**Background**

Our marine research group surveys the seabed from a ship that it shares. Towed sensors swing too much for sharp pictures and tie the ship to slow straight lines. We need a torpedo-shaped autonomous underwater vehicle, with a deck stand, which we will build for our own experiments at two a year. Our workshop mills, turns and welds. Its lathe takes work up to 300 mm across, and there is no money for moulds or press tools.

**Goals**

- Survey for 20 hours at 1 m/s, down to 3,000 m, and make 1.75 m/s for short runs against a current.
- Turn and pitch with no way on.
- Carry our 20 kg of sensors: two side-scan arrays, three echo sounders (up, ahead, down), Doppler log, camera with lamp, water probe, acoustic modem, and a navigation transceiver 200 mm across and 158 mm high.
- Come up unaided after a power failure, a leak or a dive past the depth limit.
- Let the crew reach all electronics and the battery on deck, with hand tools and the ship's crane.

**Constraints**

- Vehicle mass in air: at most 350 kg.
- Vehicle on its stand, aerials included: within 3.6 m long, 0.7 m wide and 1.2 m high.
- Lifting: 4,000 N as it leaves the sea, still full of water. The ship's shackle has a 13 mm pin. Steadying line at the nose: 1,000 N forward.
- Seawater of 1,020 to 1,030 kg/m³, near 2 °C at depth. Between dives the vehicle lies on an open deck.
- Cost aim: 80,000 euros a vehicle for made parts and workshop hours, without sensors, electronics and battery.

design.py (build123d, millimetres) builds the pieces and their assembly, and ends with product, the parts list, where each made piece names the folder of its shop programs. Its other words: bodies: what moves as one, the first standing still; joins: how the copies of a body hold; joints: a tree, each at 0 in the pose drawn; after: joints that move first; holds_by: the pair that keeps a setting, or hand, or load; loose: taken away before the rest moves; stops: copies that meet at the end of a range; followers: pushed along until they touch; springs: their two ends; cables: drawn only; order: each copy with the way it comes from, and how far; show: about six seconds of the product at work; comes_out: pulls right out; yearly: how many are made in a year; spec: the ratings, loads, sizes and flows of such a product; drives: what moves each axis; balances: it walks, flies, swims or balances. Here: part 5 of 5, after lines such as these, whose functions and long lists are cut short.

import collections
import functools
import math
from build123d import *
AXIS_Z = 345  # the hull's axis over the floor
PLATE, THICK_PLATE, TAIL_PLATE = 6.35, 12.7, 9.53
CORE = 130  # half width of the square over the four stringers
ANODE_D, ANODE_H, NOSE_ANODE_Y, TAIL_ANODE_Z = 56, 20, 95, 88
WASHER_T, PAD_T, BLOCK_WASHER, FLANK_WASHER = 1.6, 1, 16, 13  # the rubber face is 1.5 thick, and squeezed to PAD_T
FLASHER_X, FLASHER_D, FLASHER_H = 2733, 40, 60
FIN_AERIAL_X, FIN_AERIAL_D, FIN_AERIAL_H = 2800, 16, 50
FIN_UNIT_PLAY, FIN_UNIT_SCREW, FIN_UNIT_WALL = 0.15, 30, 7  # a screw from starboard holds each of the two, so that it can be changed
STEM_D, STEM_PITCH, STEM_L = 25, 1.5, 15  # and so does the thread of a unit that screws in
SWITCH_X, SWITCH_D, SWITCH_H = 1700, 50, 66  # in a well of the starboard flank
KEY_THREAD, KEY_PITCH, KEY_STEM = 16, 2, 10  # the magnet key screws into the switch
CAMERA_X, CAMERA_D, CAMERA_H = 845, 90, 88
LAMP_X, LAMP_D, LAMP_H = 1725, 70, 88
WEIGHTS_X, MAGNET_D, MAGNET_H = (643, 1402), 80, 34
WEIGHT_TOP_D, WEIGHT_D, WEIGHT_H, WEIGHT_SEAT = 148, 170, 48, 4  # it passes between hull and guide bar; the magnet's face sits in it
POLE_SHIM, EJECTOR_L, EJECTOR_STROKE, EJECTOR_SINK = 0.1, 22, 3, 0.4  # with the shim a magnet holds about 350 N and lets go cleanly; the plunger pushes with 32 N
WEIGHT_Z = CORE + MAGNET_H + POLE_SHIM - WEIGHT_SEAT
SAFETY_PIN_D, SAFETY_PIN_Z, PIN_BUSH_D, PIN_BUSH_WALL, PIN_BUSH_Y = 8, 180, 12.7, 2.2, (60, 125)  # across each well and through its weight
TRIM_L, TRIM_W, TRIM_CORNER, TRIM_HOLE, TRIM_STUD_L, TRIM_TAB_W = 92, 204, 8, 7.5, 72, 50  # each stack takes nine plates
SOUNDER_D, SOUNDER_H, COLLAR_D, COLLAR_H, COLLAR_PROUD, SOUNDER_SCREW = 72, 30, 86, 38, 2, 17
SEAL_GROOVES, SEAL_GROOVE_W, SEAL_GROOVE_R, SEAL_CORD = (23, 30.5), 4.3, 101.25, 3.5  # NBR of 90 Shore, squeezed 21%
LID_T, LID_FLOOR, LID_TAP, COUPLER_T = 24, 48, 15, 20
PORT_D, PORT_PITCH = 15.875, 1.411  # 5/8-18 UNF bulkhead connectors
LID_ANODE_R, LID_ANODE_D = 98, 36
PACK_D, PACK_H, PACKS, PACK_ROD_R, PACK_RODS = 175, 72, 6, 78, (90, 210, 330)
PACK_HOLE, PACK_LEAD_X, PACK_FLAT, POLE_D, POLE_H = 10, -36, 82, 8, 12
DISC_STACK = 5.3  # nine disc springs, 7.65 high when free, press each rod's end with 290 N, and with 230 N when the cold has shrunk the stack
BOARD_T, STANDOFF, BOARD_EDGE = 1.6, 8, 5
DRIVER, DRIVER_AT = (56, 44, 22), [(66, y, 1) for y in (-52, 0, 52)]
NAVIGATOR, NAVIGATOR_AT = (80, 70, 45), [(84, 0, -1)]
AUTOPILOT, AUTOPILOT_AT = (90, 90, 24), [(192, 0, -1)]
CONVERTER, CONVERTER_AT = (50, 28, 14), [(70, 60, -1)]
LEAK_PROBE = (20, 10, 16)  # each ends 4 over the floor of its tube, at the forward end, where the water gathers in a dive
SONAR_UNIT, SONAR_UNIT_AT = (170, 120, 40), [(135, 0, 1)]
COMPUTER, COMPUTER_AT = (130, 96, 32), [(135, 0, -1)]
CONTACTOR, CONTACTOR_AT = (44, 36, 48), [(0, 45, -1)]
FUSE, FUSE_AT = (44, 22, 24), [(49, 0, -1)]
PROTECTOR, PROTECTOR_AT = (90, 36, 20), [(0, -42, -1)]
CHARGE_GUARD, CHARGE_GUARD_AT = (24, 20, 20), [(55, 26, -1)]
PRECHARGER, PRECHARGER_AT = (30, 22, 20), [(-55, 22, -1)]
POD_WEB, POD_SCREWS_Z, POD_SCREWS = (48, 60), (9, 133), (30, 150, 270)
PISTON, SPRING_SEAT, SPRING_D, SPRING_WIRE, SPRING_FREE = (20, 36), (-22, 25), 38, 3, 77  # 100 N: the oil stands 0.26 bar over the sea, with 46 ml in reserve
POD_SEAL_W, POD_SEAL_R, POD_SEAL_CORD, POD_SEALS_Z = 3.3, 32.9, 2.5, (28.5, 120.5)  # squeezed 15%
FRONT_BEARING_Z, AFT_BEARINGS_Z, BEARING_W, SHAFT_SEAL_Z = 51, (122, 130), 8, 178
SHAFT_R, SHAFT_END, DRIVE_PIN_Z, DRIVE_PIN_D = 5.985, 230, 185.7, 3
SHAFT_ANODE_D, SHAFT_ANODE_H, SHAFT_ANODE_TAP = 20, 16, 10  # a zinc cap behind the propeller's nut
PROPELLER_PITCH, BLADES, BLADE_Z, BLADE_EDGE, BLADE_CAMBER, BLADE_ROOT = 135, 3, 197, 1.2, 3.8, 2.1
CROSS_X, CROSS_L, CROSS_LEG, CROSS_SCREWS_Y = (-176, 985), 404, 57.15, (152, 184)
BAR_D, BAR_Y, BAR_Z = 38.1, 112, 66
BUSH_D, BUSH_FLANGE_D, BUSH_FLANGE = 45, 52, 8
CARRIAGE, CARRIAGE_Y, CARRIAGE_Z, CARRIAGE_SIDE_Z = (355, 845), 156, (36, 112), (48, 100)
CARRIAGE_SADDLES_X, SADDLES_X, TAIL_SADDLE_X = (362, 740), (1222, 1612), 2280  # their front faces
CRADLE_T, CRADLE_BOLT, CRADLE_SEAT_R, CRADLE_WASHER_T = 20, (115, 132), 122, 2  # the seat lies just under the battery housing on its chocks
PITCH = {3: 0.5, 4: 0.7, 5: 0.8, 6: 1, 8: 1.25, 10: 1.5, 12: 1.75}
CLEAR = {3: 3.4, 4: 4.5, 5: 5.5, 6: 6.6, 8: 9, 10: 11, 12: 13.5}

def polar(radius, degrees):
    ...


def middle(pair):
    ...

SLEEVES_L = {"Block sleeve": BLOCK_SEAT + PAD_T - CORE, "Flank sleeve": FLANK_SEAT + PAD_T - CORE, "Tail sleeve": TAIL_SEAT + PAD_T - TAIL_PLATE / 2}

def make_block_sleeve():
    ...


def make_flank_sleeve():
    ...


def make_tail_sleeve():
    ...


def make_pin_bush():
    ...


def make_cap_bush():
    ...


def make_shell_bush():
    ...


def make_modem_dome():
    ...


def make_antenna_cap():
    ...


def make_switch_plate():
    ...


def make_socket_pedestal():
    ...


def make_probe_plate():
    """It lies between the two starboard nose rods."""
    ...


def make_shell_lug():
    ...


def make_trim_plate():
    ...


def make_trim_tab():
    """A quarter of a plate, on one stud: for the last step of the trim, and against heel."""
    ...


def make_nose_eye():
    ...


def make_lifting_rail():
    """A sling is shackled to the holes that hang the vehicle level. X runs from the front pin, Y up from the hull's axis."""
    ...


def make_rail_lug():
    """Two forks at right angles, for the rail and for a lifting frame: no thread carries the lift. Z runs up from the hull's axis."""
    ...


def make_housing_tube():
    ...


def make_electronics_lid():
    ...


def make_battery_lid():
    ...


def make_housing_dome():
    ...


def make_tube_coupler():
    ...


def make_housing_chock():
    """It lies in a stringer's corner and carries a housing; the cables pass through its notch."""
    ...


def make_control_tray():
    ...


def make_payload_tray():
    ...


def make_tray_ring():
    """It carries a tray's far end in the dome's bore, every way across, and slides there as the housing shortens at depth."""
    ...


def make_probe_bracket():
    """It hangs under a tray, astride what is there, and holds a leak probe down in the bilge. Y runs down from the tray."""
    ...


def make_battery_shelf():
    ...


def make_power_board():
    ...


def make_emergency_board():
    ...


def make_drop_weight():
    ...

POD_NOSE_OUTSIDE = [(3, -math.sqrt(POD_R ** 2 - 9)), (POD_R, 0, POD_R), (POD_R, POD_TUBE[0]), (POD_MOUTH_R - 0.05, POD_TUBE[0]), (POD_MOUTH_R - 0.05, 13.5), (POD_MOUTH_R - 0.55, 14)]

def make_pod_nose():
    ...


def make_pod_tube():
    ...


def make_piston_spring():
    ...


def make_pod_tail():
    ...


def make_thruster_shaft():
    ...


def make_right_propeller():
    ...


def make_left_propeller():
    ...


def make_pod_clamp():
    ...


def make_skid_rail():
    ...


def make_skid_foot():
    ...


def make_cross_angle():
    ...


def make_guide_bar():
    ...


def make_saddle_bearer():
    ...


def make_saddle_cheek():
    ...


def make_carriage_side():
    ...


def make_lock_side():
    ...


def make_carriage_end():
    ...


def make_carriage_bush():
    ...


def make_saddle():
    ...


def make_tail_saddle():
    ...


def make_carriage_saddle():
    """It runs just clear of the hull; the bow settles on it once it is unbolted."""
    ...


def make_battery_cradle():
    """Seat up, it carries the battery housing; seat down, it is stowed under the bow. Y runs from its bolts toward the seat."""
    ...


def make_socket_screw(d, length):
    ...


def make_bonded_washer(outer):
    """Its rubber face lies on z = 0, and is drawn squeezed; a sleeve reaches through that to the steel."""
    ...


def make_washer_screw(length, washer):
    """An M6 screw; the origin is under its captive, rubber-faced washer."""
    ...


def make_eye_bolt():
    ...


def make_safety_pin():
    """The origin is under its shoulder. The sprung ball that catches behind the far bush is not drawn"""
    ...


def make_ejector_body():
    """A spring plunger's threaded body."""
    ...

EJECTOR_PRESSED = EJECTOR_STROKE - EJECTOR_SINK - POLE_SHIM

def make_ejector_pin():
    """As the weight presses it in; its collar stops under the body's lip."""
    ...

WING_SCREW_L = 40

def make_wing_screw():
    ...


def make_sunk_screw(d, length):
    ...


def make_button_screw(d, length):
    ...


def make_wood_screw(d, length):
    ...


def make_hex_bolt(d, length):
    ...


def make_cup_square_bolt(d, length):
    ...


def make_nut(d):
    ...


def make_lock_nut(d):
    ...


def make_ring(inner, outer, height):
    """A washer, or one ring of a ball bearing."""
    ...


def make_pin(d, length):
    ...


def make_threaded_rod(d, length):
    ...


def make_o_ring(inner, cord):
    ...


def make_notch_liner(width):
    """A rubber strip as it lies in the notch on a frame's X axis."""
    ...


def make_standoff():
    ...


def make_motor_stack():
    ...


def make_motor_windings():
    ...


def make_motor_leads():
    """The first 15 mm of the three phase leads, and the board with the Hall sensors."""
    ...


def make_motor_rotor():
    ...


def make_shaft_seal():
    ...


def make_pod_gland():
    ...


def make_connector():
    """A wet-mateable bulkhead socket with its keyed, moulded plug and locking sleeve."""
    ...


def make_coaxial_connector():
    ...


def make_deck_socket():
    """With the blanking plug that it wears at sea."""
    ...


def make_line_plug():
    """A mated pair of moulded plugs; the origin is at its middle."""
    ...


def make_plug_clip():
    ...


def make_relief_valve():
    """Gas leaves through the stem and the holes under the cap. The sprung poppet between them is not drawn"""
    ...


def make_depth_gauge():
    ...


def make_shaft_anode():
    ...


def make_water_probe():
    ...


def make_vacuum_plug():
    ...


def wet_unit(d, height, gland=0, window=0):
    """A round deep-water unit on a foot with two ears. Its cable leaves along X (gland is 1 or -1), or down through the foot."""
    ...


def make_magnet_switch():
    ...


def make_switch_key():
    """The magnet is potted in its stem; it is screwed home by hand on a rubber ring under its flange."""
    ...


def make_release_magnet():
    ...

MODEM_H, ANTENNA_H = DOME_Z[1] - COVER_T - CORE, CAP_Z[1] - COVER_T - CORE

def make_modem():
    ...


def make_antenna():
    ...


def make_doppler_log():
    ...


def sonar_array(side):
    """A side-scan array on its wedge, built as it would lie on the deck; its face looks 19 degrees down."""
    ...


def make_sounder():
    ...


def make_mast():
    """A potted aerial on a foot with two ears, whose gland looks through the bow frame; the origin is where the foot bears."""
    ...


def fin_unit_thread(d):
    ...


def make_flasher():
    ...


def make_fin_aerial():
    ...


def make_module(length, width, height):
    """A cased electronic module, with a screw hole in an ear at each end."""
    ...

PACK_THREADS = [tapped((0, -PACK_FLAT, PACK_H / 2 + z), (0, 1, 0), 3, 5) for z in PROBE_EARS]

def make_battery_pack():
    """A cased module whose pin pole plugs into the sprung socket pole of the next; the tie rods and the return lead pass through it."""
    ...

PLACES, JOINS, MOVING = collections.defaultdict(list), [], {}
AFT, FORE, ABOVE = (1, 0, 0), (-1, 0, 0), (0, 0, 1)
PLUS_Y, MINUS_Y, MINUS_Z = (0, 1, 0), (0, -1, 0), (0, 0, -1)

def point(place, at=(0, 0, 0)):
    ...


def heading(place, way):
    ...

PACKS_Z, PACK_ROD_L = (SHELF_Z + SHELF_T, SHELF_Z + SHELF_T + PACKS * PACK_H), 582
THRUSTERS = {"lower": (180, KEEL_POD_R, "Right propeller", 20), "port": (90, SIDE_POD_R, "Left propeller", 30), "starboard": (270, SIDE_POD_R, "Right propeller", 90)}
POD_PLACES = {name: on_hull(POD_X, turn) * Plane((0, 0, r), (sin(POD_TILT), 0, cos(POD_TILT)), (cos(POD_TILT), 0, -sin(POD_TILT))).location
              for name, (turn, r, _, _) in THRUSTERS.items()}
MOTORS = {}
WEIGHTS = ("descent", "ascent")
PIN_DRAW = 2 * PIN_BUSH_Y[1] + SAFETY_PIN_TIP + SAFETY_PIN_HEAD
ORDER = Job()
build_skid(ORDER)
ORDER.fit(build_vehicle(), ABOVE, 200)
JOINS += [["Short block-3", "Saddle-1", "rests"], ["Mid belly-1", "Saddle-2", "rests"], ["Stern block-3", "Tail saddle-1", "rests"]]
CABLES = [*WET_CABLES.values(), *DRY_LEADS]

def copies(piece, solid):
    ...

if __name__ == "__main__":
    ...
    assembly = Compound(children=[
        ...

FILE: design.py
        *copies("Pod tube", make_pod_tube()),  # Pod tube
        *copies("Pod tail", make_pod_tail()),  # Pod tail
        *copies("Pod clamp", make_pod_clamp()),  # Pod clamp
        *copies("Right propeller", make_right_propeller()),  # Right propeller
        *copies("Left propeller", make_left_propeller()),  # Left propeller
        *copies("Pod nose", make_pod_nose()),  # Pod nose
        *copies("Control tray", make_control_tray()),  # Control tray
        *copies("Payload tray", make_payload_tray()),  # Payload tray
        *copies("Tray ring", make_tray_ring()),  # Tray ring
        *copies("Modem dome", make_modem_dome()),  # Modem dome
        *copies("Antenna cap", make_antenna_cap()),  # Antenna cap
        *copies("Housing tube", make_housing_tube()),  # Housing tube
        *copies("Electronics lid", make_electronics_lid()),  # Electronics lid
        *copies("Battery lid", make_battery_lid()),  # Battery lid
        *copies("Housing dome", make_housing_dome()),  # Housing dome
        *copies("Tube coupler", make_tube_coupler()),  # Tube coupler
        *copies("Lifting rail", make_lifting_rail()),  # Lifting rail
        *copies("Rail lug", make_rail_lug()),  # Rail lug
        *copies("Nose eye", make_nose_eye()),  # Nose eye
        *copies("Thruster shaft", make_thruster_shaft()),  # Thruster shaft
        *copies("Piston spring", make_piston_spring()),  # Piston spring
        *copies("Housing chock", make_housing_chock()),  # Housing chock
        *copies("Battery shelf", make_battery_shelf()),  # Battery shelf
        *copies("Carriage bush", make_carriage_bush()),  # Carriage bush
        *copies("Power board", make_power_board()),  # Power board
        *copies("Emergency board", make_emergency_board()),  # Emergency board
        *copies("Drop weight", make_drop_weight()),  # Drop weight
        *copies("Trim plate", make_trim_plate()),  # Trim plate
        *copies("Trim tab", make_trim_tab()),  # Trim tab
        *copies("Switch plate", make_switch_plate()),  # Switch plate
        *copies("Socket pedestal", make_socket_pedestal()),  # Socket pedestal
        *copies("Probe plate", make_probe_plate()),  # Probe plate
        *copies("Shell lug", make_shell_lug()),  # Shell lug
        *copies("Block sleeve", make_block_sleeve()),  # Block sleeve
        *copies("Flank sleeve", make_flank_sleeve()),  # Flank sleeve
        *copies("Tail sleeve", make_tail_sleeve()),  # Tail sleeve
        *copies("Cap bush", make_cap_bush()),  # Cap bush
        *copies("Shell bush", make_shell_bush()),  # Shell bush
        *copies("Pin bush", make_pin_bush()),  # Pin bush
        *copies("Probe bracket", make_probe_bracket()),  # Probe bracket
        *copies("Skid rail", make_skid_rail()),  # Skid rail
        *copies("Skid foot", make_skid_foot()),  # Skid foot
        *copies("Cross angle", make_cross_angle()),  # Cross angle
        *copies("Saddle bearer", make_saddle_bearer()),  # Saddle bearer
        *copies("Saddle cheek", make_saddle_cheek()),  # Saddle cheek
        *copies("Carriage side", make_carriage_side()),  # Carriage side
        *copies("Lock side", make_lock_side()),  # Lock side
        *copies("Carriage end", make_carriage_end()),  # Carriage end
        *copies("Guide bar", make_guide_bar()),  # Guide bar
        *copies("Saddle", make_saddle()),  # Saddle
        *copies("Tail saddle", make_tail_saddle()),  # Tail saddle
        *copies("Carriage saddle", make_carriage_saddle()),  # Carriage saddle
        *copies("Battery cradle", make_battery_cradle()),  # Battery cradle
        *copies("Screw M3x6", make_socket_screw(3, 6)),  # Screw M3x6
        *copies("Screw M3x10", make_socket_screw(3, 10)),  # Screw M3x10
        *copies("Screw M4x16", make_socket_screw(4, 16)),  # Screw M4x16
        *copies("Screw M5x14", make_socket_screw(5, 14)),  # Screw M5x14
        *copies("Screw M5x16", make_socket_screw(5, 16)),  # Screw M5x16
        *copies("Screw M5x25", make_socket_screw(5, 25)),  # Screw M5x25
        *copies("Screw M5x35", make_socket_screw(5, 35)),  # Screw M5x35
        *copies("Screw M6x16", make_socket_screw(6, 16)),  # Screw M6x16
        *copies("Screw M6x45", make_socket_screw(6, 45)),  # Screw M6x45
        *copies("Screw M8x16", make_socket_screw(8, 16)),  # Screw M8x16
        *copies("Screw M8x25", make_socket_screw(8, 25)),  # Screw M8x25
        *copies("Screw M8x30", make_socket_screw(8, 30)),  # Screw M8x30
        *copies("Sunk screw M3x8", make_sunk_screw(3, 8)),  # Sunk screw M3x8
        *copies("Sunk screw M5x20", make_sunk_screw(5, 20)),  # Sunk screw M5x20
        *copies("Sunk screw M5x30", make_sunk_screw(5, 30)),  # Sunk screw M5x30
        *copies("Sunk screw M6x20", make_sunk_screw(6, 20)),  # Sunk screw M6x20
        *copies("Sunk screw M8x40", make_sunk_screw(8, 40)),  # Sunk screw M8x40
        *copies("Button screw M5x10", make_button_screw(5, 10)),  # Button screw M5x10
        *copies("Button screw M6x12", make_button_screw(6, 12)),  # Button screw M6x12
        *copies("Cup square bolt", make_cup_square_bolt(8, 25)),  # Cup square bolt
        *copies("Bolt M8x40", make_hex_bolt(8, 40)),  # Bolt M8x40
        *copies("Bolt M10x30", make_hex_bolt(10, 30)),  # Bolt M10x30
        *copies("Bolt M10x45", make_hex_bolt(10, 45)),  # Bolt M10x45
        *copies("Bolt M10x90", make_hex_bolt(10, 90)),  # Bolt M10x90
        *copies("Bolt M12x30", make_hex_bolt(12, 30)),  # Bolt M12x30
        *copies("Washer screw M6x45", make_washer_screw(45, BLOCK_WASHER)),  # Washer screw M6x45
        *copies("Washer screw M6x70", make_washer_screw(70, FLANK_WASHER)),  # Washer screw M6x70
        *copies("Washer screw M6x80", make_washer_screw(80, BLOCK_WASHER)),  # Washer screw M6x80
        *copies("Lock nut M6", make_lock_nut(6)),  # Lock nut M6
        *copies("Lock nut M8", make_lock_nut(8)),  # Lock nut M8
        *copies("Lock nut M10", make_lock_nut(10)),  # Lock nut M10
        *copies("Lock nut M12", make_lock_nut(12)),  # Lock nut M12
        *copies("Nut M12", make_nut(12)),  # Nut M12
        *copies("Bonded washer", make_bonded_washer(BLOCK_WASHER)),  # Bonded washer
        *copies("Large washer", make_ring(6.4, 18, WASHER_T)),  # Large washer
        *copies("Disc springs", make_ring(6.2, 12.5, DISC_STACK)),  # Disc springs
        *copies("Washer M8", make_ring(8.4, 16, WASHER_T)),  # Washer M8
        *copies("Washer M10", make_ring(10.5, 20, CRADLE_WASHER_T)),  # Washer M10
        *copies("Sealing washer", make_ring(5.3, 10, 1)),  # Sealing washer
        *copies("Wing screw", make_wing_screw()),  # Wing screw
        *copies("Trim stud", make_threaded_rod(6, TRIM_STUD_L)),  # Trim stud
        *copies("Notch liner", make_notch_liner(PLATE)),  # Notch liner
        *copies("Wide notch liner", make_notch_liner(THICK_PLATE)),  # Wide notch liner
        *copies("Wood screw", make_wood_screw(4, 30)),  # Wood screw
        *copies("Drive pin", make_pin(DRIVE_PIN_D, 22)),  # Drive pin
        *copies("Battery rod", make_threaded_rod(6, PACK_ROD_L)),  # Battery rod
        *copies("Standoff", make_standoff()),  # Standoff
        *copies("Anode", make_ring(CLEAR[8], ANODE_D, ANODE_H)),  # Anode
        *copies("Housing anode", make_ring(CLEAR[8], LID_ANODE_D, ANODE_H)),  # Housing anode
        *copies("Shaft anode", make_shaft_anode()),  # Shaft anode
        *copies("Eye bolt", make_eye_bolt()),  # Eye bolt
        *copies("Safety pin", make_safety_pin()),  # Safety pin
        *copies("Ejector body", make_ejector_body()),  # Ejector body
        *copies("Ejector pin", make_ejector_pin()),  # Ejector pin
        *copies("Housing O-ring", make_o_ring(202, SEAL_CORD)),  # Housing O-ring
        *copies("Tray O-ring", make_o_ring(170, SEAL_CORD)),  # Tray O-ring
        *copies("Pod O-ring", make_o_ring(65, POD_SEAL_CORD)),  # Pod O-ring
        *copies("Front bearing inner", make_ring(10, 15.1, BEARING_W)),  # Front bearing inner
        *copies("Front bearing outer", make_ring(15.7, 26, BEARING_W)),  # Front bearing outer
        *copies("Thrust bearing inner", make_ring(12, 17.1, BEARING_W)),  # Thrust bearing inner
        *copies("Thrust bearing outer", make_ring(17.7, 28, BEARING_W)),  # Thrust bearing outer
        *copies("Motor stack", make_motor_stack()),  # Motor stack
        *copies("Motor windings", make_motor_windings()),  # Motor windings
        *copies("Motor leads", make_motor_leads()),  # Motor leads
        *copies("Motor rotor", make_motor_rotor()),  # Motor rotor
        *copies("Shaft seal", make_shaft_seal()),  # Shaft seal
        *copies("Pod gland", make_pod_gland()),  # Pod gland
        *copies("Bulkhead connector", make_connector()),  # Bulkhead connector
        *copies("Coaxial connector", make_coaxial_connector()),  # Coaxial connector
        *copies("Deck socket", make_deck_socket()),  # Deck socket
        *copies("Line plug", make_line_plug()),  # Line plug
        *copies("Plug clip", make_plug_clip()),  # Plug clip
        *copies("Relief valve", make_relief_valve()),  # Relief valve
        *copies("Depth gauge", make_depth_gauge()),  # Depth gauge
        *copies("Water probe", make_water_probe()),  # Water probe
        *copies("Vacuum plug", make_vacuum_plug()),  # Vacuum plug
        *copies("Acoustic modem", make_modem()),  # Acoustic modem
        *copies("Navigation antenna", make_antenna()),  # Navigation antenna
        *copies("Doppler log", make_doppler_log()),  # Doppler log
        *copies("Magnet switch", make_magnet_switch()),  # Magnet switch
        *copies("Switch key", make_switch_key()),  # Switch key
        *copies("Camera", wet_unit(CAMERA_D, CAMERA_H, window=60)),  # Camera
        *copies("Lamp", wet_unit(LAMP_D, LAMP_H, window=50)),  # Lamp
        *copies("Release magnet", make_release_magnet()),  # Release magnet
        *copies("Port sonar", sonar_array(1)),  # Port sonar
        *copies("Starboard sonar", sonar_array(-1)),  # Starboard sonar
        *copies("Echo sounder", make_sounder()),  # Echo sounder
        *copies("Mast", make_mast()),  # Mast
        *copies("Flasher", make_flasher()),  # Flasher
        *copies("Fin aerial", make_fin_aerial()),  # Fin aerial
        *copies("Motor driver", make_module(*DRIVER)),  # Motor driver
        *copies("Inertial unit", make_module(*NAVIGATOR)),  # Inertial unit
        *copies("Autopilot", make_module(*AUTOPILOT)),  # Autopilot
        *copies("Converter", make_module(*CONVERTER)),  # Converter
        *copies("Leak probe", make_module(*LEAK_PROBE)),  # Leak probe
        *copies("Sonar unit", make_module(*SONAR_UNIT)),  # Sonar unit
        *copies("Survey computer", make_module(*COMPUTER)),  # Survey computer
        *copies("Main contactor", make_module(*CONTACTOR)),  # Main contactor
        *copies("Main fuse", make_module(*FUSE)),  # Main fuse
        *copies("Battery protector", make_module(*PROTECTOR)),  # Battery protector
        *copies("Charge guard", make_module(*CHARGE_GUARD)),  # Charge guard
        *copies("Precharger", make_module(*PRECHARGER)),  # Precharger
        *copies("Battery pack", make_battery_pack()),  # Battery pack
    ])

YELLOW, GREY, BRONZE_GREY, YELLOW_ZINC = "#f0cf0a paint", "#8c8c88 paint", "#7d7266 paint", "#b39a68 paint"
MADE = [  # material, finish, pieces
    ("foam", YELLOW, ["Nose cap", "Bow shell", "Bow deck", "Hatch", "Bow belly", "Bow flank", "Hatch flank", "Fore block", "Fore deck",
        "Short block", "Short deck", "Mid block", "Mid deck", "Mid belly", "Aft deck", "Port flank", "Starboard flank", "Aft belly", "Stern block",
        "Stern float", "Tail half", "Port fin", "Starboard fin"]),
    ("aluminium 6061-T6", "aluminium", ["Bow frame", "Deck beam", "Ring frame", "Lifting frame", "Taper frame", "End frame", "Bow stringer",
        "Main stringer", "Deck sill", "Mount plate", "Anode plate", "Switch plate", "Socket pedestal", "Probe plate", "Shell lug", "Nose rod", "Nose ring",
        "Cap bush", "Shell bush", "Housing strap", "Battery spacer", "Oil piston"]),
    ("aluminium 6061-T6", GREY, ["Tail flange", "Stabiliser", "Keel plate", "Fin spar", "Pod tube", "Pod tail", "Pod clamp", "Right propeller",
        "Left propeller"]),
    ("aluminium 6061-T6", YELLOW, ["Pod nose", "Sounder collar"]),
    ("aluminium 5052-H32", "aluminium", ["Control tray", "Payload tray"]),
    ("aluminium 5052-H32", BRONZE_GREY, ["Modem dome", "Antenna cap"]),
    ("aluminium 7075-T6", "aluminium", ["Housing tube", "Electronics lid", "Battery lid", "Housing dome", "Tube coupler"]),
    ("titanium grade 2", "steel", ["Lifting rail"]),
    ("stainless steel 316", "stainless steel", ["Rail lug", "Nose eye", "Thruster shaft", *SLEEVES_L, "Pin bush"]),
    ("stainless steel 304", "stainless steel", ["Piston spring"]),
    ("acetal (POM)", "white plastic", ["Housing chock", "Battery shelf", "Probe bracket", "Tray ring"]),
    ("PTFE", "white plastic", ["Carriage bush"]),
    ("FR4", "green plastic", ["Power board", "Emergency board"]),
    ("mild steel S235", "zinc steel", ["Drop weight", "Trim plate", "Trim tab"]),
    ("mild steel S235", YELLOW_ZINC, ["Skid rail", "Skid foot", "Cross angle", "Saddle bearer", "Saddle cheek", "Carriage side", "Lock side",
        "Carriage end"]),
    ("aluminium 6061-T6", "aluminium", ["Guide bar"]),
    ("ash", "ash", ["Saddle", "Tail saddle", "Carriage saddle", "Battery cradle"]),
]

STANDARDS = {"Screw": "ISO4762", "Sunk screw": "ISO10642", "Button screw": "ISO7380", "Bolt": "ISO4017", "Nut": "ISO4032", "Lock nut": "ISO7040",
             "Washer": "ISO7089"}
STAINLESS = {"material": "stainless steel 316", "finish": "stainless steel"}
MOTOR = "frameless torque motor 70 x 18, bore 40, 1.25 N m, Hall sensors"
EJECTOR = "spring plunger M10 x 22, pin nose, slot, 20 to 35 N, stainless steel"


def unit(name, grams, finish="black plastic", material="plastic", threads=()):
    return {"bought": name, "grams": grams, "finish": finish, "material": material} | ({"threads": list(threads)} if threads else {})


def thread(male, d, start, end, pitch=None):
    return {"male": male, "d": d, "pitch": pitch or PITCH[d], "from": start, "to": end}


def stem(d, length, pitch=None):
    return [thread(True, d, (0, 0, 0), (0, 0, -length), pitch)]


def socket(d, top, depth, x=0, pitch=None):
    return [thread(False, d, (x, 0, top), (x, 0, top - depth), pitch)]


def fin_socket(d):
    hole = fin_unit_thread(d)
    return [thread(False, 4, hole["at"], (0, d / 2 - hole["tap_depth"], -FIN_UNIT_SCREW))]


PIECES = {name: {"folder": name.lower().replace(" ", "_"), "material": material, "finish": finish} for material, finish, names in MADE for name in names}
PIECES |= {name: {"bought": f"{STANDARDS[kind]} {size}"} | STAINLESS for name in PLACES for kind, _, size in [name.rpartition(" ")] if kind in STANDARDS}
PIECES |= {
    "Wood screw": {"bought": "WOOD 4x30"},
    **{f"Washer screw M6x{length}": unit(f"socket screw M6 x {length} with captive EPDM-faced washer {washer}, stainless steel", grams, "stainless steel", "stainless steel 316",
                                         stem(6, length - WASHER_T - PAD_T)) for length, washer, grams in ((45, BLOCK_WASHER, 14), (70, FLANK_WASHER, 18), (80, BLOCK_WASHER, 21))},
    "Bonded washer": unit(f"EPDM-faced washer 6.4 x {BLOCK_WASHER}, stainless steel", 2.4, "stainless steel", "stainless steel 316"),
    "Large washer": unit("large washer ISO 7093 M6 x 18", 2.8, "zinc steel", "steel"),
    "Disc springs": unit("disc springs DIN 2093 B 12.5, a stack of nine in series", 3.2, "steel", "spring steel"),
    "Cup square bolt": unit("carriage bolt M8 x 25, DIN 603, stainless steel A4", 15, "stainless steel", "stainless steel 316", [thread(True, 8, (0, 0, -6.25), (0, 0, -25))]),
    "Eye bolt": unit("lifting eye bolt DIN 580 M8, 140 kg, stainless steel", 47, "stainless steel", "stainless steel 316", stem(8, 13)),

    "Safety pin": unit("detent pin 8 x 250 with ring, stainless steel", 125, "stainless steel", "stainless steel 316"),
    "Ejector body": unit(EJECTOR, 8.4, "stainless steel", "stainless steel 316", stem(10, EJECTOR_L)),
    "Ejector pin": unit(EJECTOR, 0.8, "stainless steel", "stainless steel 316"),
    "Wing screw": unit("wing screw M6 x 40, DIN 316, zinc steel", 18.7, "zinc steel", "malleable iron and steel 4.6", stem(6, WING_SCREW_L)),
    "Sealing washer": {"bought": "NYLON M5"},
    "Trim stud": {"bought": f"ROD M6x{TRIM_STUD_L}"} | STAINLESS,
    "Notch liner": unit("neoprene strip 1.5 x 6.35, cut to length", 1.1, "black rubber", "rubber CR"),
    "Wide notch liner": unit("neoprene strip 1.5 x 12.7, cut to length", 2.2, "black rubber", "rubber CR"),
    "Drive pin": {"bought": "ISO2338 3x22"} | STAINLESS,
    "Battery rod": {"bought": f"ROD M6x{PACK_ROD_L}"},
    "Housing O-ring": {"bought": "ORING 202x3.5"},
    "Tray O-ring": {"bought": "ORING 170x3.5"},
    "Pod O-ring": {"bought": "ORING 65x2.5"},
    "Front bearing inner": {"bought": "BEARING 6000"},
    "Front bearing outer": {"bought": "BEARING 6000"},
    "Thrust bearing inner": {"bought": "BEARING 6001"},
    "Thrust bearing outer": {"bought": "BEARING 6001"},
    "Standoff": unit("board pillar M3, 8 high, male and female", 1.8, "brass", "brass", stem(3, 3) + socket(3, STANDOFF, 6)),
    "Anode": unit("zinc disc anode 56 x 20", 340, "zinc steel", "zinc"),
    "Housing anode": unit("zinc disc anode 36 x 20", 135, "zinc steel", "zinc"),
    "Shaft anode": unit("zinc propeller cap anode M8, 20 x 16, with locking patch", 27, "zinc steel", "zinc", socket(8, SHAFT_ANODE_TAP, SHAFT_ANODE_TAP)),
    "Motor stack": unit(MOTOR, 160.6, "steel", "laminated silicon steel"),
    "Motor windings": unit(MOTOR, 110, "copper", "copper, potted"),
    "Motor leads": unit(MOTOR, 2.9, "green", "copper wire in ptfe, glass-epoxy board"),
    "Motor rotor": unit(MOTOR, 112.5, "nickel", "steel ring with neodymium magnets"),
    "Shaft seal": unit("rotary shaft seal 12 x 22 x 7, type A, nbr", 4.1, "black rubber", "rubber NBR"),
    "Pod gland": unit("subsea cable gland M12 x 1 with face O-ring, for 7 mm cable", 22, "stainless steel", "stainless steel 316", stem(12, 4, 1)),
    "Bulkhead connector": unit("wet-mate bulkhead connector 5/8-18 UNF with face O-ring and keyed plug, 12 ways, 300 V 10 A a pin, 60 MPa", 120, "black rubber", "stainless steel 316", stem(PORT_D, 15, PORT_PITCH)),
    "Coaxial connector": unit("subsea coaxial bulkhead connector 5/8-18 UNF with face O-ring and plug, 50 ohm to 3 GHz, 60 MPa", 110, "black rubber", "stainless steel 316", stem(PORT_D, 15, PORT_PITCH)),
    "Deck socket": unit("wet-mate panel socket M25 x 1.5, moulded on its cable, with blanking plug, 12 ways, 10 A a pin", 160, "black rubber", "stainless steel 316", stem(STEM_D, STEM_L, STEM_PITCH)),
    "Line plug": unit("wet-mate in-line plug and socket, keyed, moulded on their cables, 12 ways", 25, "black rubber", "polyurethane"),
    "Plug clip": unit("P-clip 16 x 12 for M6, nylon", 1.2, material="nylon"),
    "Relief valve": unit("subsea pressure relief valve 5/8-18 UNF, bore 8, opens at 0.7 bar, with vacuum fitting, 6000 m", 32, "steel", "titanium", stem(PORT_D, 15, PORT_PITCH)),
    "Depth gauge": unit("pressure transducer 40 MPa, 5 V, M10 x 1 with face O-ring", 50, "stainless steel", "stainless steel 316", stem(10, 10, 1)),
    "Water probe": unit("conductivity, temperature and depth sensor 12 V 0.3 W, M25 x 1.5, moulded on its cable", 290, "steel", "titanium", stem(STEM_D, STEM_L, STEM_PITCH)),
    "Vacuum plug": unit("screw plug DIN908 M10x1, stainless steel, hexagon socket 5, with sealing ring", 7.3, "stainless steel", "stainless steel 316", stem(10, 8, 1)),
    "Acoustic modem": unit("acoustic modem 24 V 20 W, 3000 m", 1500, material="titanium", threads=socket(6, MODEM_H, 14)),
    "Navigation antenna": unit("acoustic navigation transceiver 24 V 15 W, 3000 m", 7800, material="aluminium", threads=socket(6, ANTENNA_H, 14)),
    "Doppler log": unit("Doppler velocity log 600 kHz, 24 V 4 W, 3000 m", 3500, material="titanium"),
    "Magnet switch": unit("magnetically worked main switch 60 V 1 A, 3000 m", 330, material="titanium", threads=socket(KEY_THREAD, SWITCH_H, KEY_STEM + 1, pitch=KEY_PITCH)),
    "Switch key": unit("screw-in magnet key M16 for the main switch", 18, "red plastic", "acetal", stem(KEY_THREAD, KEY_STEM, KEY_PITCH)),
    "Camera": unit("still camera 12 V 6 W, with flash contact, 3000 m", 1500, material="titanium"),
    "Lamp": unit("LED flash lamp 24 V 15 W mean, with trigger input, 3000 m", 750, material="aluminium"),
    "Release magnet": unit("potted holding electromagnet 24 V 3 W, 600 N bare, 350 N with its anti-remanence shim of 0.1", 1250, "steel", "stainless steel 430", socket(10, MAGNET_H, MAGNET_H)),
    "Port sonar": unit("side-scan sonar array 450 kHz, port, 3000 m", 1900, "black rubber", "polyurethane"),
    "Starboard sonar": unit("side-scan sonar array 450 kHz, starboard, 3000 m", 1900, "black rubber", "polyurethane"),
    "Echo sounder": unit("echo sounder transducer 200 kHz, 3000 m", 330, "#5a4a3c plastic", "polyurethane", socket(4, SOUNDER_H, 10, -SOUNDER_SCREW) + socket(4, SOUNDER_H, 10, SOUNDER_SCREW)),
    "Mast": unit("radio and satellite aerial, potted, 3000 m", 480, "#c9c6bc plastic", "glass-epoxy"),
    "Flasher": unit("recovery flasher 24 V 1 W, with its own cell and a cap that turns it off, 3000 m", 190, "#b8b4a4 plastic", "acrylic", fin_socket(FLASHER_D)),
    "Fin aerial": unit("radio beacon 24 V 1 W in its aerial, with its own cell, a pressure switch and a cap that turns it off, 3000 m", 110, "#3c3c3c plastic", "glass-epoxy", fin_socket(FIN_AERIAL_D)),
    "Motor driver": unit("brushless servo drive 60 V, 15 A, 30 A peak, Hall inputs, CAN", 85, "aluminium", "aluminium"),
    "Inertial unit": unit("inertial navigation unit 24 V 8 W", 620, "aluminium", "aluminium"),
    "Autopilot": unit("autopilot computer 24 V 6 W, CAN, Ethernet, switched outputs and a ratiometric 24-bit analogue input", 240, "aluminium", "aluminium"),
    "Converter": unit("isolated DC converter 36-75 V to 24 V 150 W", 55, "aluminium", "aluminium"),
    "Leak probe": unit("leak probe, two bare electrodes in a sponge", 6),
    "Sonar unit": unit("sonar, acoustic link and radio electronics with network switch 36-75 V 25 W, with supplies for its sensors", 950, "aluminium", "aluminium"),
    "Survey computer": unit("survey computer with storage 36-75 V 15 W, with supplies for its sensors", 520, "aluminium", "aluminium"),
    "Main contactor": unit("sealed DC contactor 50 A, coil 48 V 2 W", 120),
    "Main fuse": unit("three-way fuse holder 80 V, with fuses of 40 A, 5 A time-lag and 1 A", 45),
    "Battery protector": unit("battery protection module 12S 50 A, with balancer and six keyed sense sockets for 13 cell taps and six thermistors", 110),
    "Charge guard": unit("ideal diode module 80 V 20 A, MOSFET of 3 milliohms, with a fuse of 15 A", 25),
    "Precharger": unit("precharge module 60 V, solid-state switch 15 A and 4.7 ohm, enable input 2 mA, with contactor output delayed 0.1 s", 35),
    "Battery pack": unit("lithium-ion battery module 8.4 V 90 Ah, with 8 mm plug and socket poles for 100 A, cell protection, and a keyed socket for its cell taps and thermistor", 3800, "blue plastic",
                         threads=[thread(False, 3, hole["at"], (0, hole["tap_depth"] - PACK_FLAT, hole["at"][2])) for hole in PACK_THREADS]),
}
PIECES["Battery lid"]["threads"] = [thread(False, 6, (*polar(PACK_ROD_R, a), LID_FLOOR), (*polar(PACK_ROD_R, a), LID_FLOOR - LID_TAP)) for a in PACK_RODS]
CARRIAGE_RANGE = [CROSS_X[0] - CARRIAGE_SADDLES_X[0] + PLATE + BUSH_FLANGE, CROSS_X[1] - CARRIAGE[1]]
PISTON_RANGE = [POD_NOSE_OUTSIDE[-1][1] - PISTON[0], POD_WEB[0] - PISTON[1]]
LOCK_TURNS = math.ceil((CARRIAGE_Y + PLATE - BAR_Y - BAR_D / 2) / PITCH[6])
DROP = math.floor(AXIS_Z - WEIGHT_Z - WEIGHT_H)

product = {
    "name": "Deep survey vehicle on its skid",
    "yearly": 2,
    "pieces": PIECES,
    "bodies": {"hull": [], **MOVING},
    "joins": JOINS,
    "joints": [
        {"name": "carriage", "type": "slide", "on": "hull", "moves": "carriage", "at": [middle(CARRIAGE), 0, BAR_Z], "axis": AFT, "range": CARRIAGE_RANGE,
         "after": {"carriage lock": 360}, "holds_by": ["Wing screw-1", "Guide bar-2"]},
        {"name": "carriage lock", "type": "screw", "on": "carriage", "moves": "wing screw", "at": [middle(CARRIAGE), CARRIAGE_Y, BAR_Z], "axis": PLUS_Y,
         "pitch": PITCH[6], "range": [0, 360 * LOCK_TURNS], "comes_out": True},
        *({"name": f"{name} compensator", "type": "slide", "on": "hull", "moves": f"{name} piston", "at": point(pod, (0, 0, middle(PISTON))), "axis": heading(pod, ABOVE),
           "range": PISTON_RANGE, "holds_by": "load"} for name, pod in POD_PLACES.items()),  # the oil carries the piston
        *({"name": f"{name} propeller", "type": "hinge", "on": "hull", "moves": f"{name} rotor", "at": point(pod, (0, 0, BLADE_Z)), "axis": heading(pod, ABOVE)}
          for name, pod in POD_PLACES.items()),
        *({"name": f"{name} release", "type": "slide", "on": "hull", "moves": f"{name} weight", "at": [x, 0, AXIS_Z - CORE - MAGNET_H], "axis": MINUS_Z,
           "range": [0, DROP], "comes_out": True, "holds_by": [f"Release magnet-{k}", f"Drop weight-{k}"]}
          for k, (name, x) in enumerate(zip(WEIGHTS, WEIGHTS_X), 1)),
        *({"name": f"{name} safety", "type": "slide", "on": "hull", "moves": f"{name} pin", "at": [x, PIN_BUSH_Y[1], AXIS_Z - SAFETY_PIN_Z], "axis": PLUS_Y,
           "range": [0, PIN_DRAW], "comes_out": True, "loose": True} for name, x in zip(WEIGHTS, WEIGHTS_X)),  # the pins are taken away before a dive
        *({"name": f"{name} ejector", "type": "slide", "on": "hull", "moves": f"{name} plunger", "at": [x, 0, AXIS_Z - CORE - MAGNET_H], "axis": MINUS_Z,
           "range": [0, EJECTOR_PRESSED]} for name, x in zip(WEIGHTS, WEIGHTS_X)),
        {"name": "main switch", "type": "screw", "on": "hull", "moves": "key", "at": [SWITCH_X, CORE + SWITCH_H, AXIS_Z], "axis": PLUS_Y,
         "pitch": KEY_PITCH, "range": [0, 360 * KEY_STEM / KEY_PITCH], "comes_out": True},
    ],
    "stops": [{"joint": "carriage", "at": CARRIAGE_RANGE[0], "between": ["Carriage bush-1", "Cross angle-2"]},
              {"joint": "carriage", "at": CARRIAGE_RANGE[1], "between": ["Carriage side-1", "Cross angle-1"]},
              {"joint": "carriage lock", "at": 0, "between": ["Wing screw-1", "Guide bar-2"]},
              {"joint": "main switch", "at": 0, "between": ["Switch key-1", "Magnet switch-1"]},
              *({"joint": f"{name} safety", "at": 0, "between": [f"Safety pin-{k}", f"Pin bush-{2 * k - 1}"]} for k, name in enumerate(WEIGHTS, 1)),
              *({"joint": f"{name} ejector", "at": EJECTOR_PRESSED, "between": [f"Ejector pin-{k}", f"Ejector body-{k}"]} for k, name in enumerate(WEIGHTS, 1)),
              *({"joint": f"{name} compensator", "at": end, "between": [f"Oil piston-{k}", f"{piece}-{k}"]}
                for k, name in enumerate(THRUSTERS, 1) for end, piece in zip(PISTON_RANGE, ("Pod nose", "Pod tube")))],
    "followers": [{"joint": f"{name} ejector", "between": [f"Ejector pin-{k}", f"Drop weight-{k}"], "toward": 1} for k, name in enumerate(WEIGHTS, 1)],
    "springs": [{"copy": f"Piston spring-{k}", "from": ["hull", point(pod, (0, 0, SPRING_SEAT[0]))], "to": [f"{name} piston", point(pod, (0, 0, SPRING_SEAT[1]))]}
                for k, (name, pod) in enumerate(POD_PLACES.items(), 1)],
    "drives": [{"joint": f"{name} propeller", "by": motor, "rated": 1.25, "peak": 3.5, "speed": 9000} for name, motor in MOTORS.items()],
    "balances": True,  # it swims
    "cables": CABLES,
    "order": ORDER.steps,
    "show": [
        {"move": {"descent safety": PIN_DRAW, "ascent safety": PIN_DRAW}, "seconds": 0.7},  # the pins are drawn
        {"move": {"port propeller": 1080, "starboard propeller": -1080}, "seconds": 1.4, "steady": True},  # ahead
        {"move": {"port propeller": 1800, "starboard propeller": -1800, "lower propeller": -720, "descent release": DROP}, "seconds": 1, "steady": True},  # it levels off
        {"move": {"port propeller": 1080, "starboard propeller": -2880}, "seconds": 1.4, "steady": True},  # a turn to port
        {"move": {"port propeller": 2160, "starboard propeller": -3960, "lower propeller": 360}, "seconds": 1.4, "steady": True},  # nose down
        {"move": {"ascent release": DROP}, "seconds": 0.8},
    ],
    "spec": {
        "grams": 359000,  # the vehicle's 300 kg, and 59 kg of skid, which is my estimate
        "volts": 50.4, "watts": 175, "run_hours": 20,  # the mean on a slow survey
        "loads": [{"on": "Lifting rail-1", "newtons": 4000, "way": ABOVE},  # the vehicle as it leaves the sea, still flooded
                  {"on": "Nose eye-1", "newtons": 1000, "way": FORE}],
    },
}
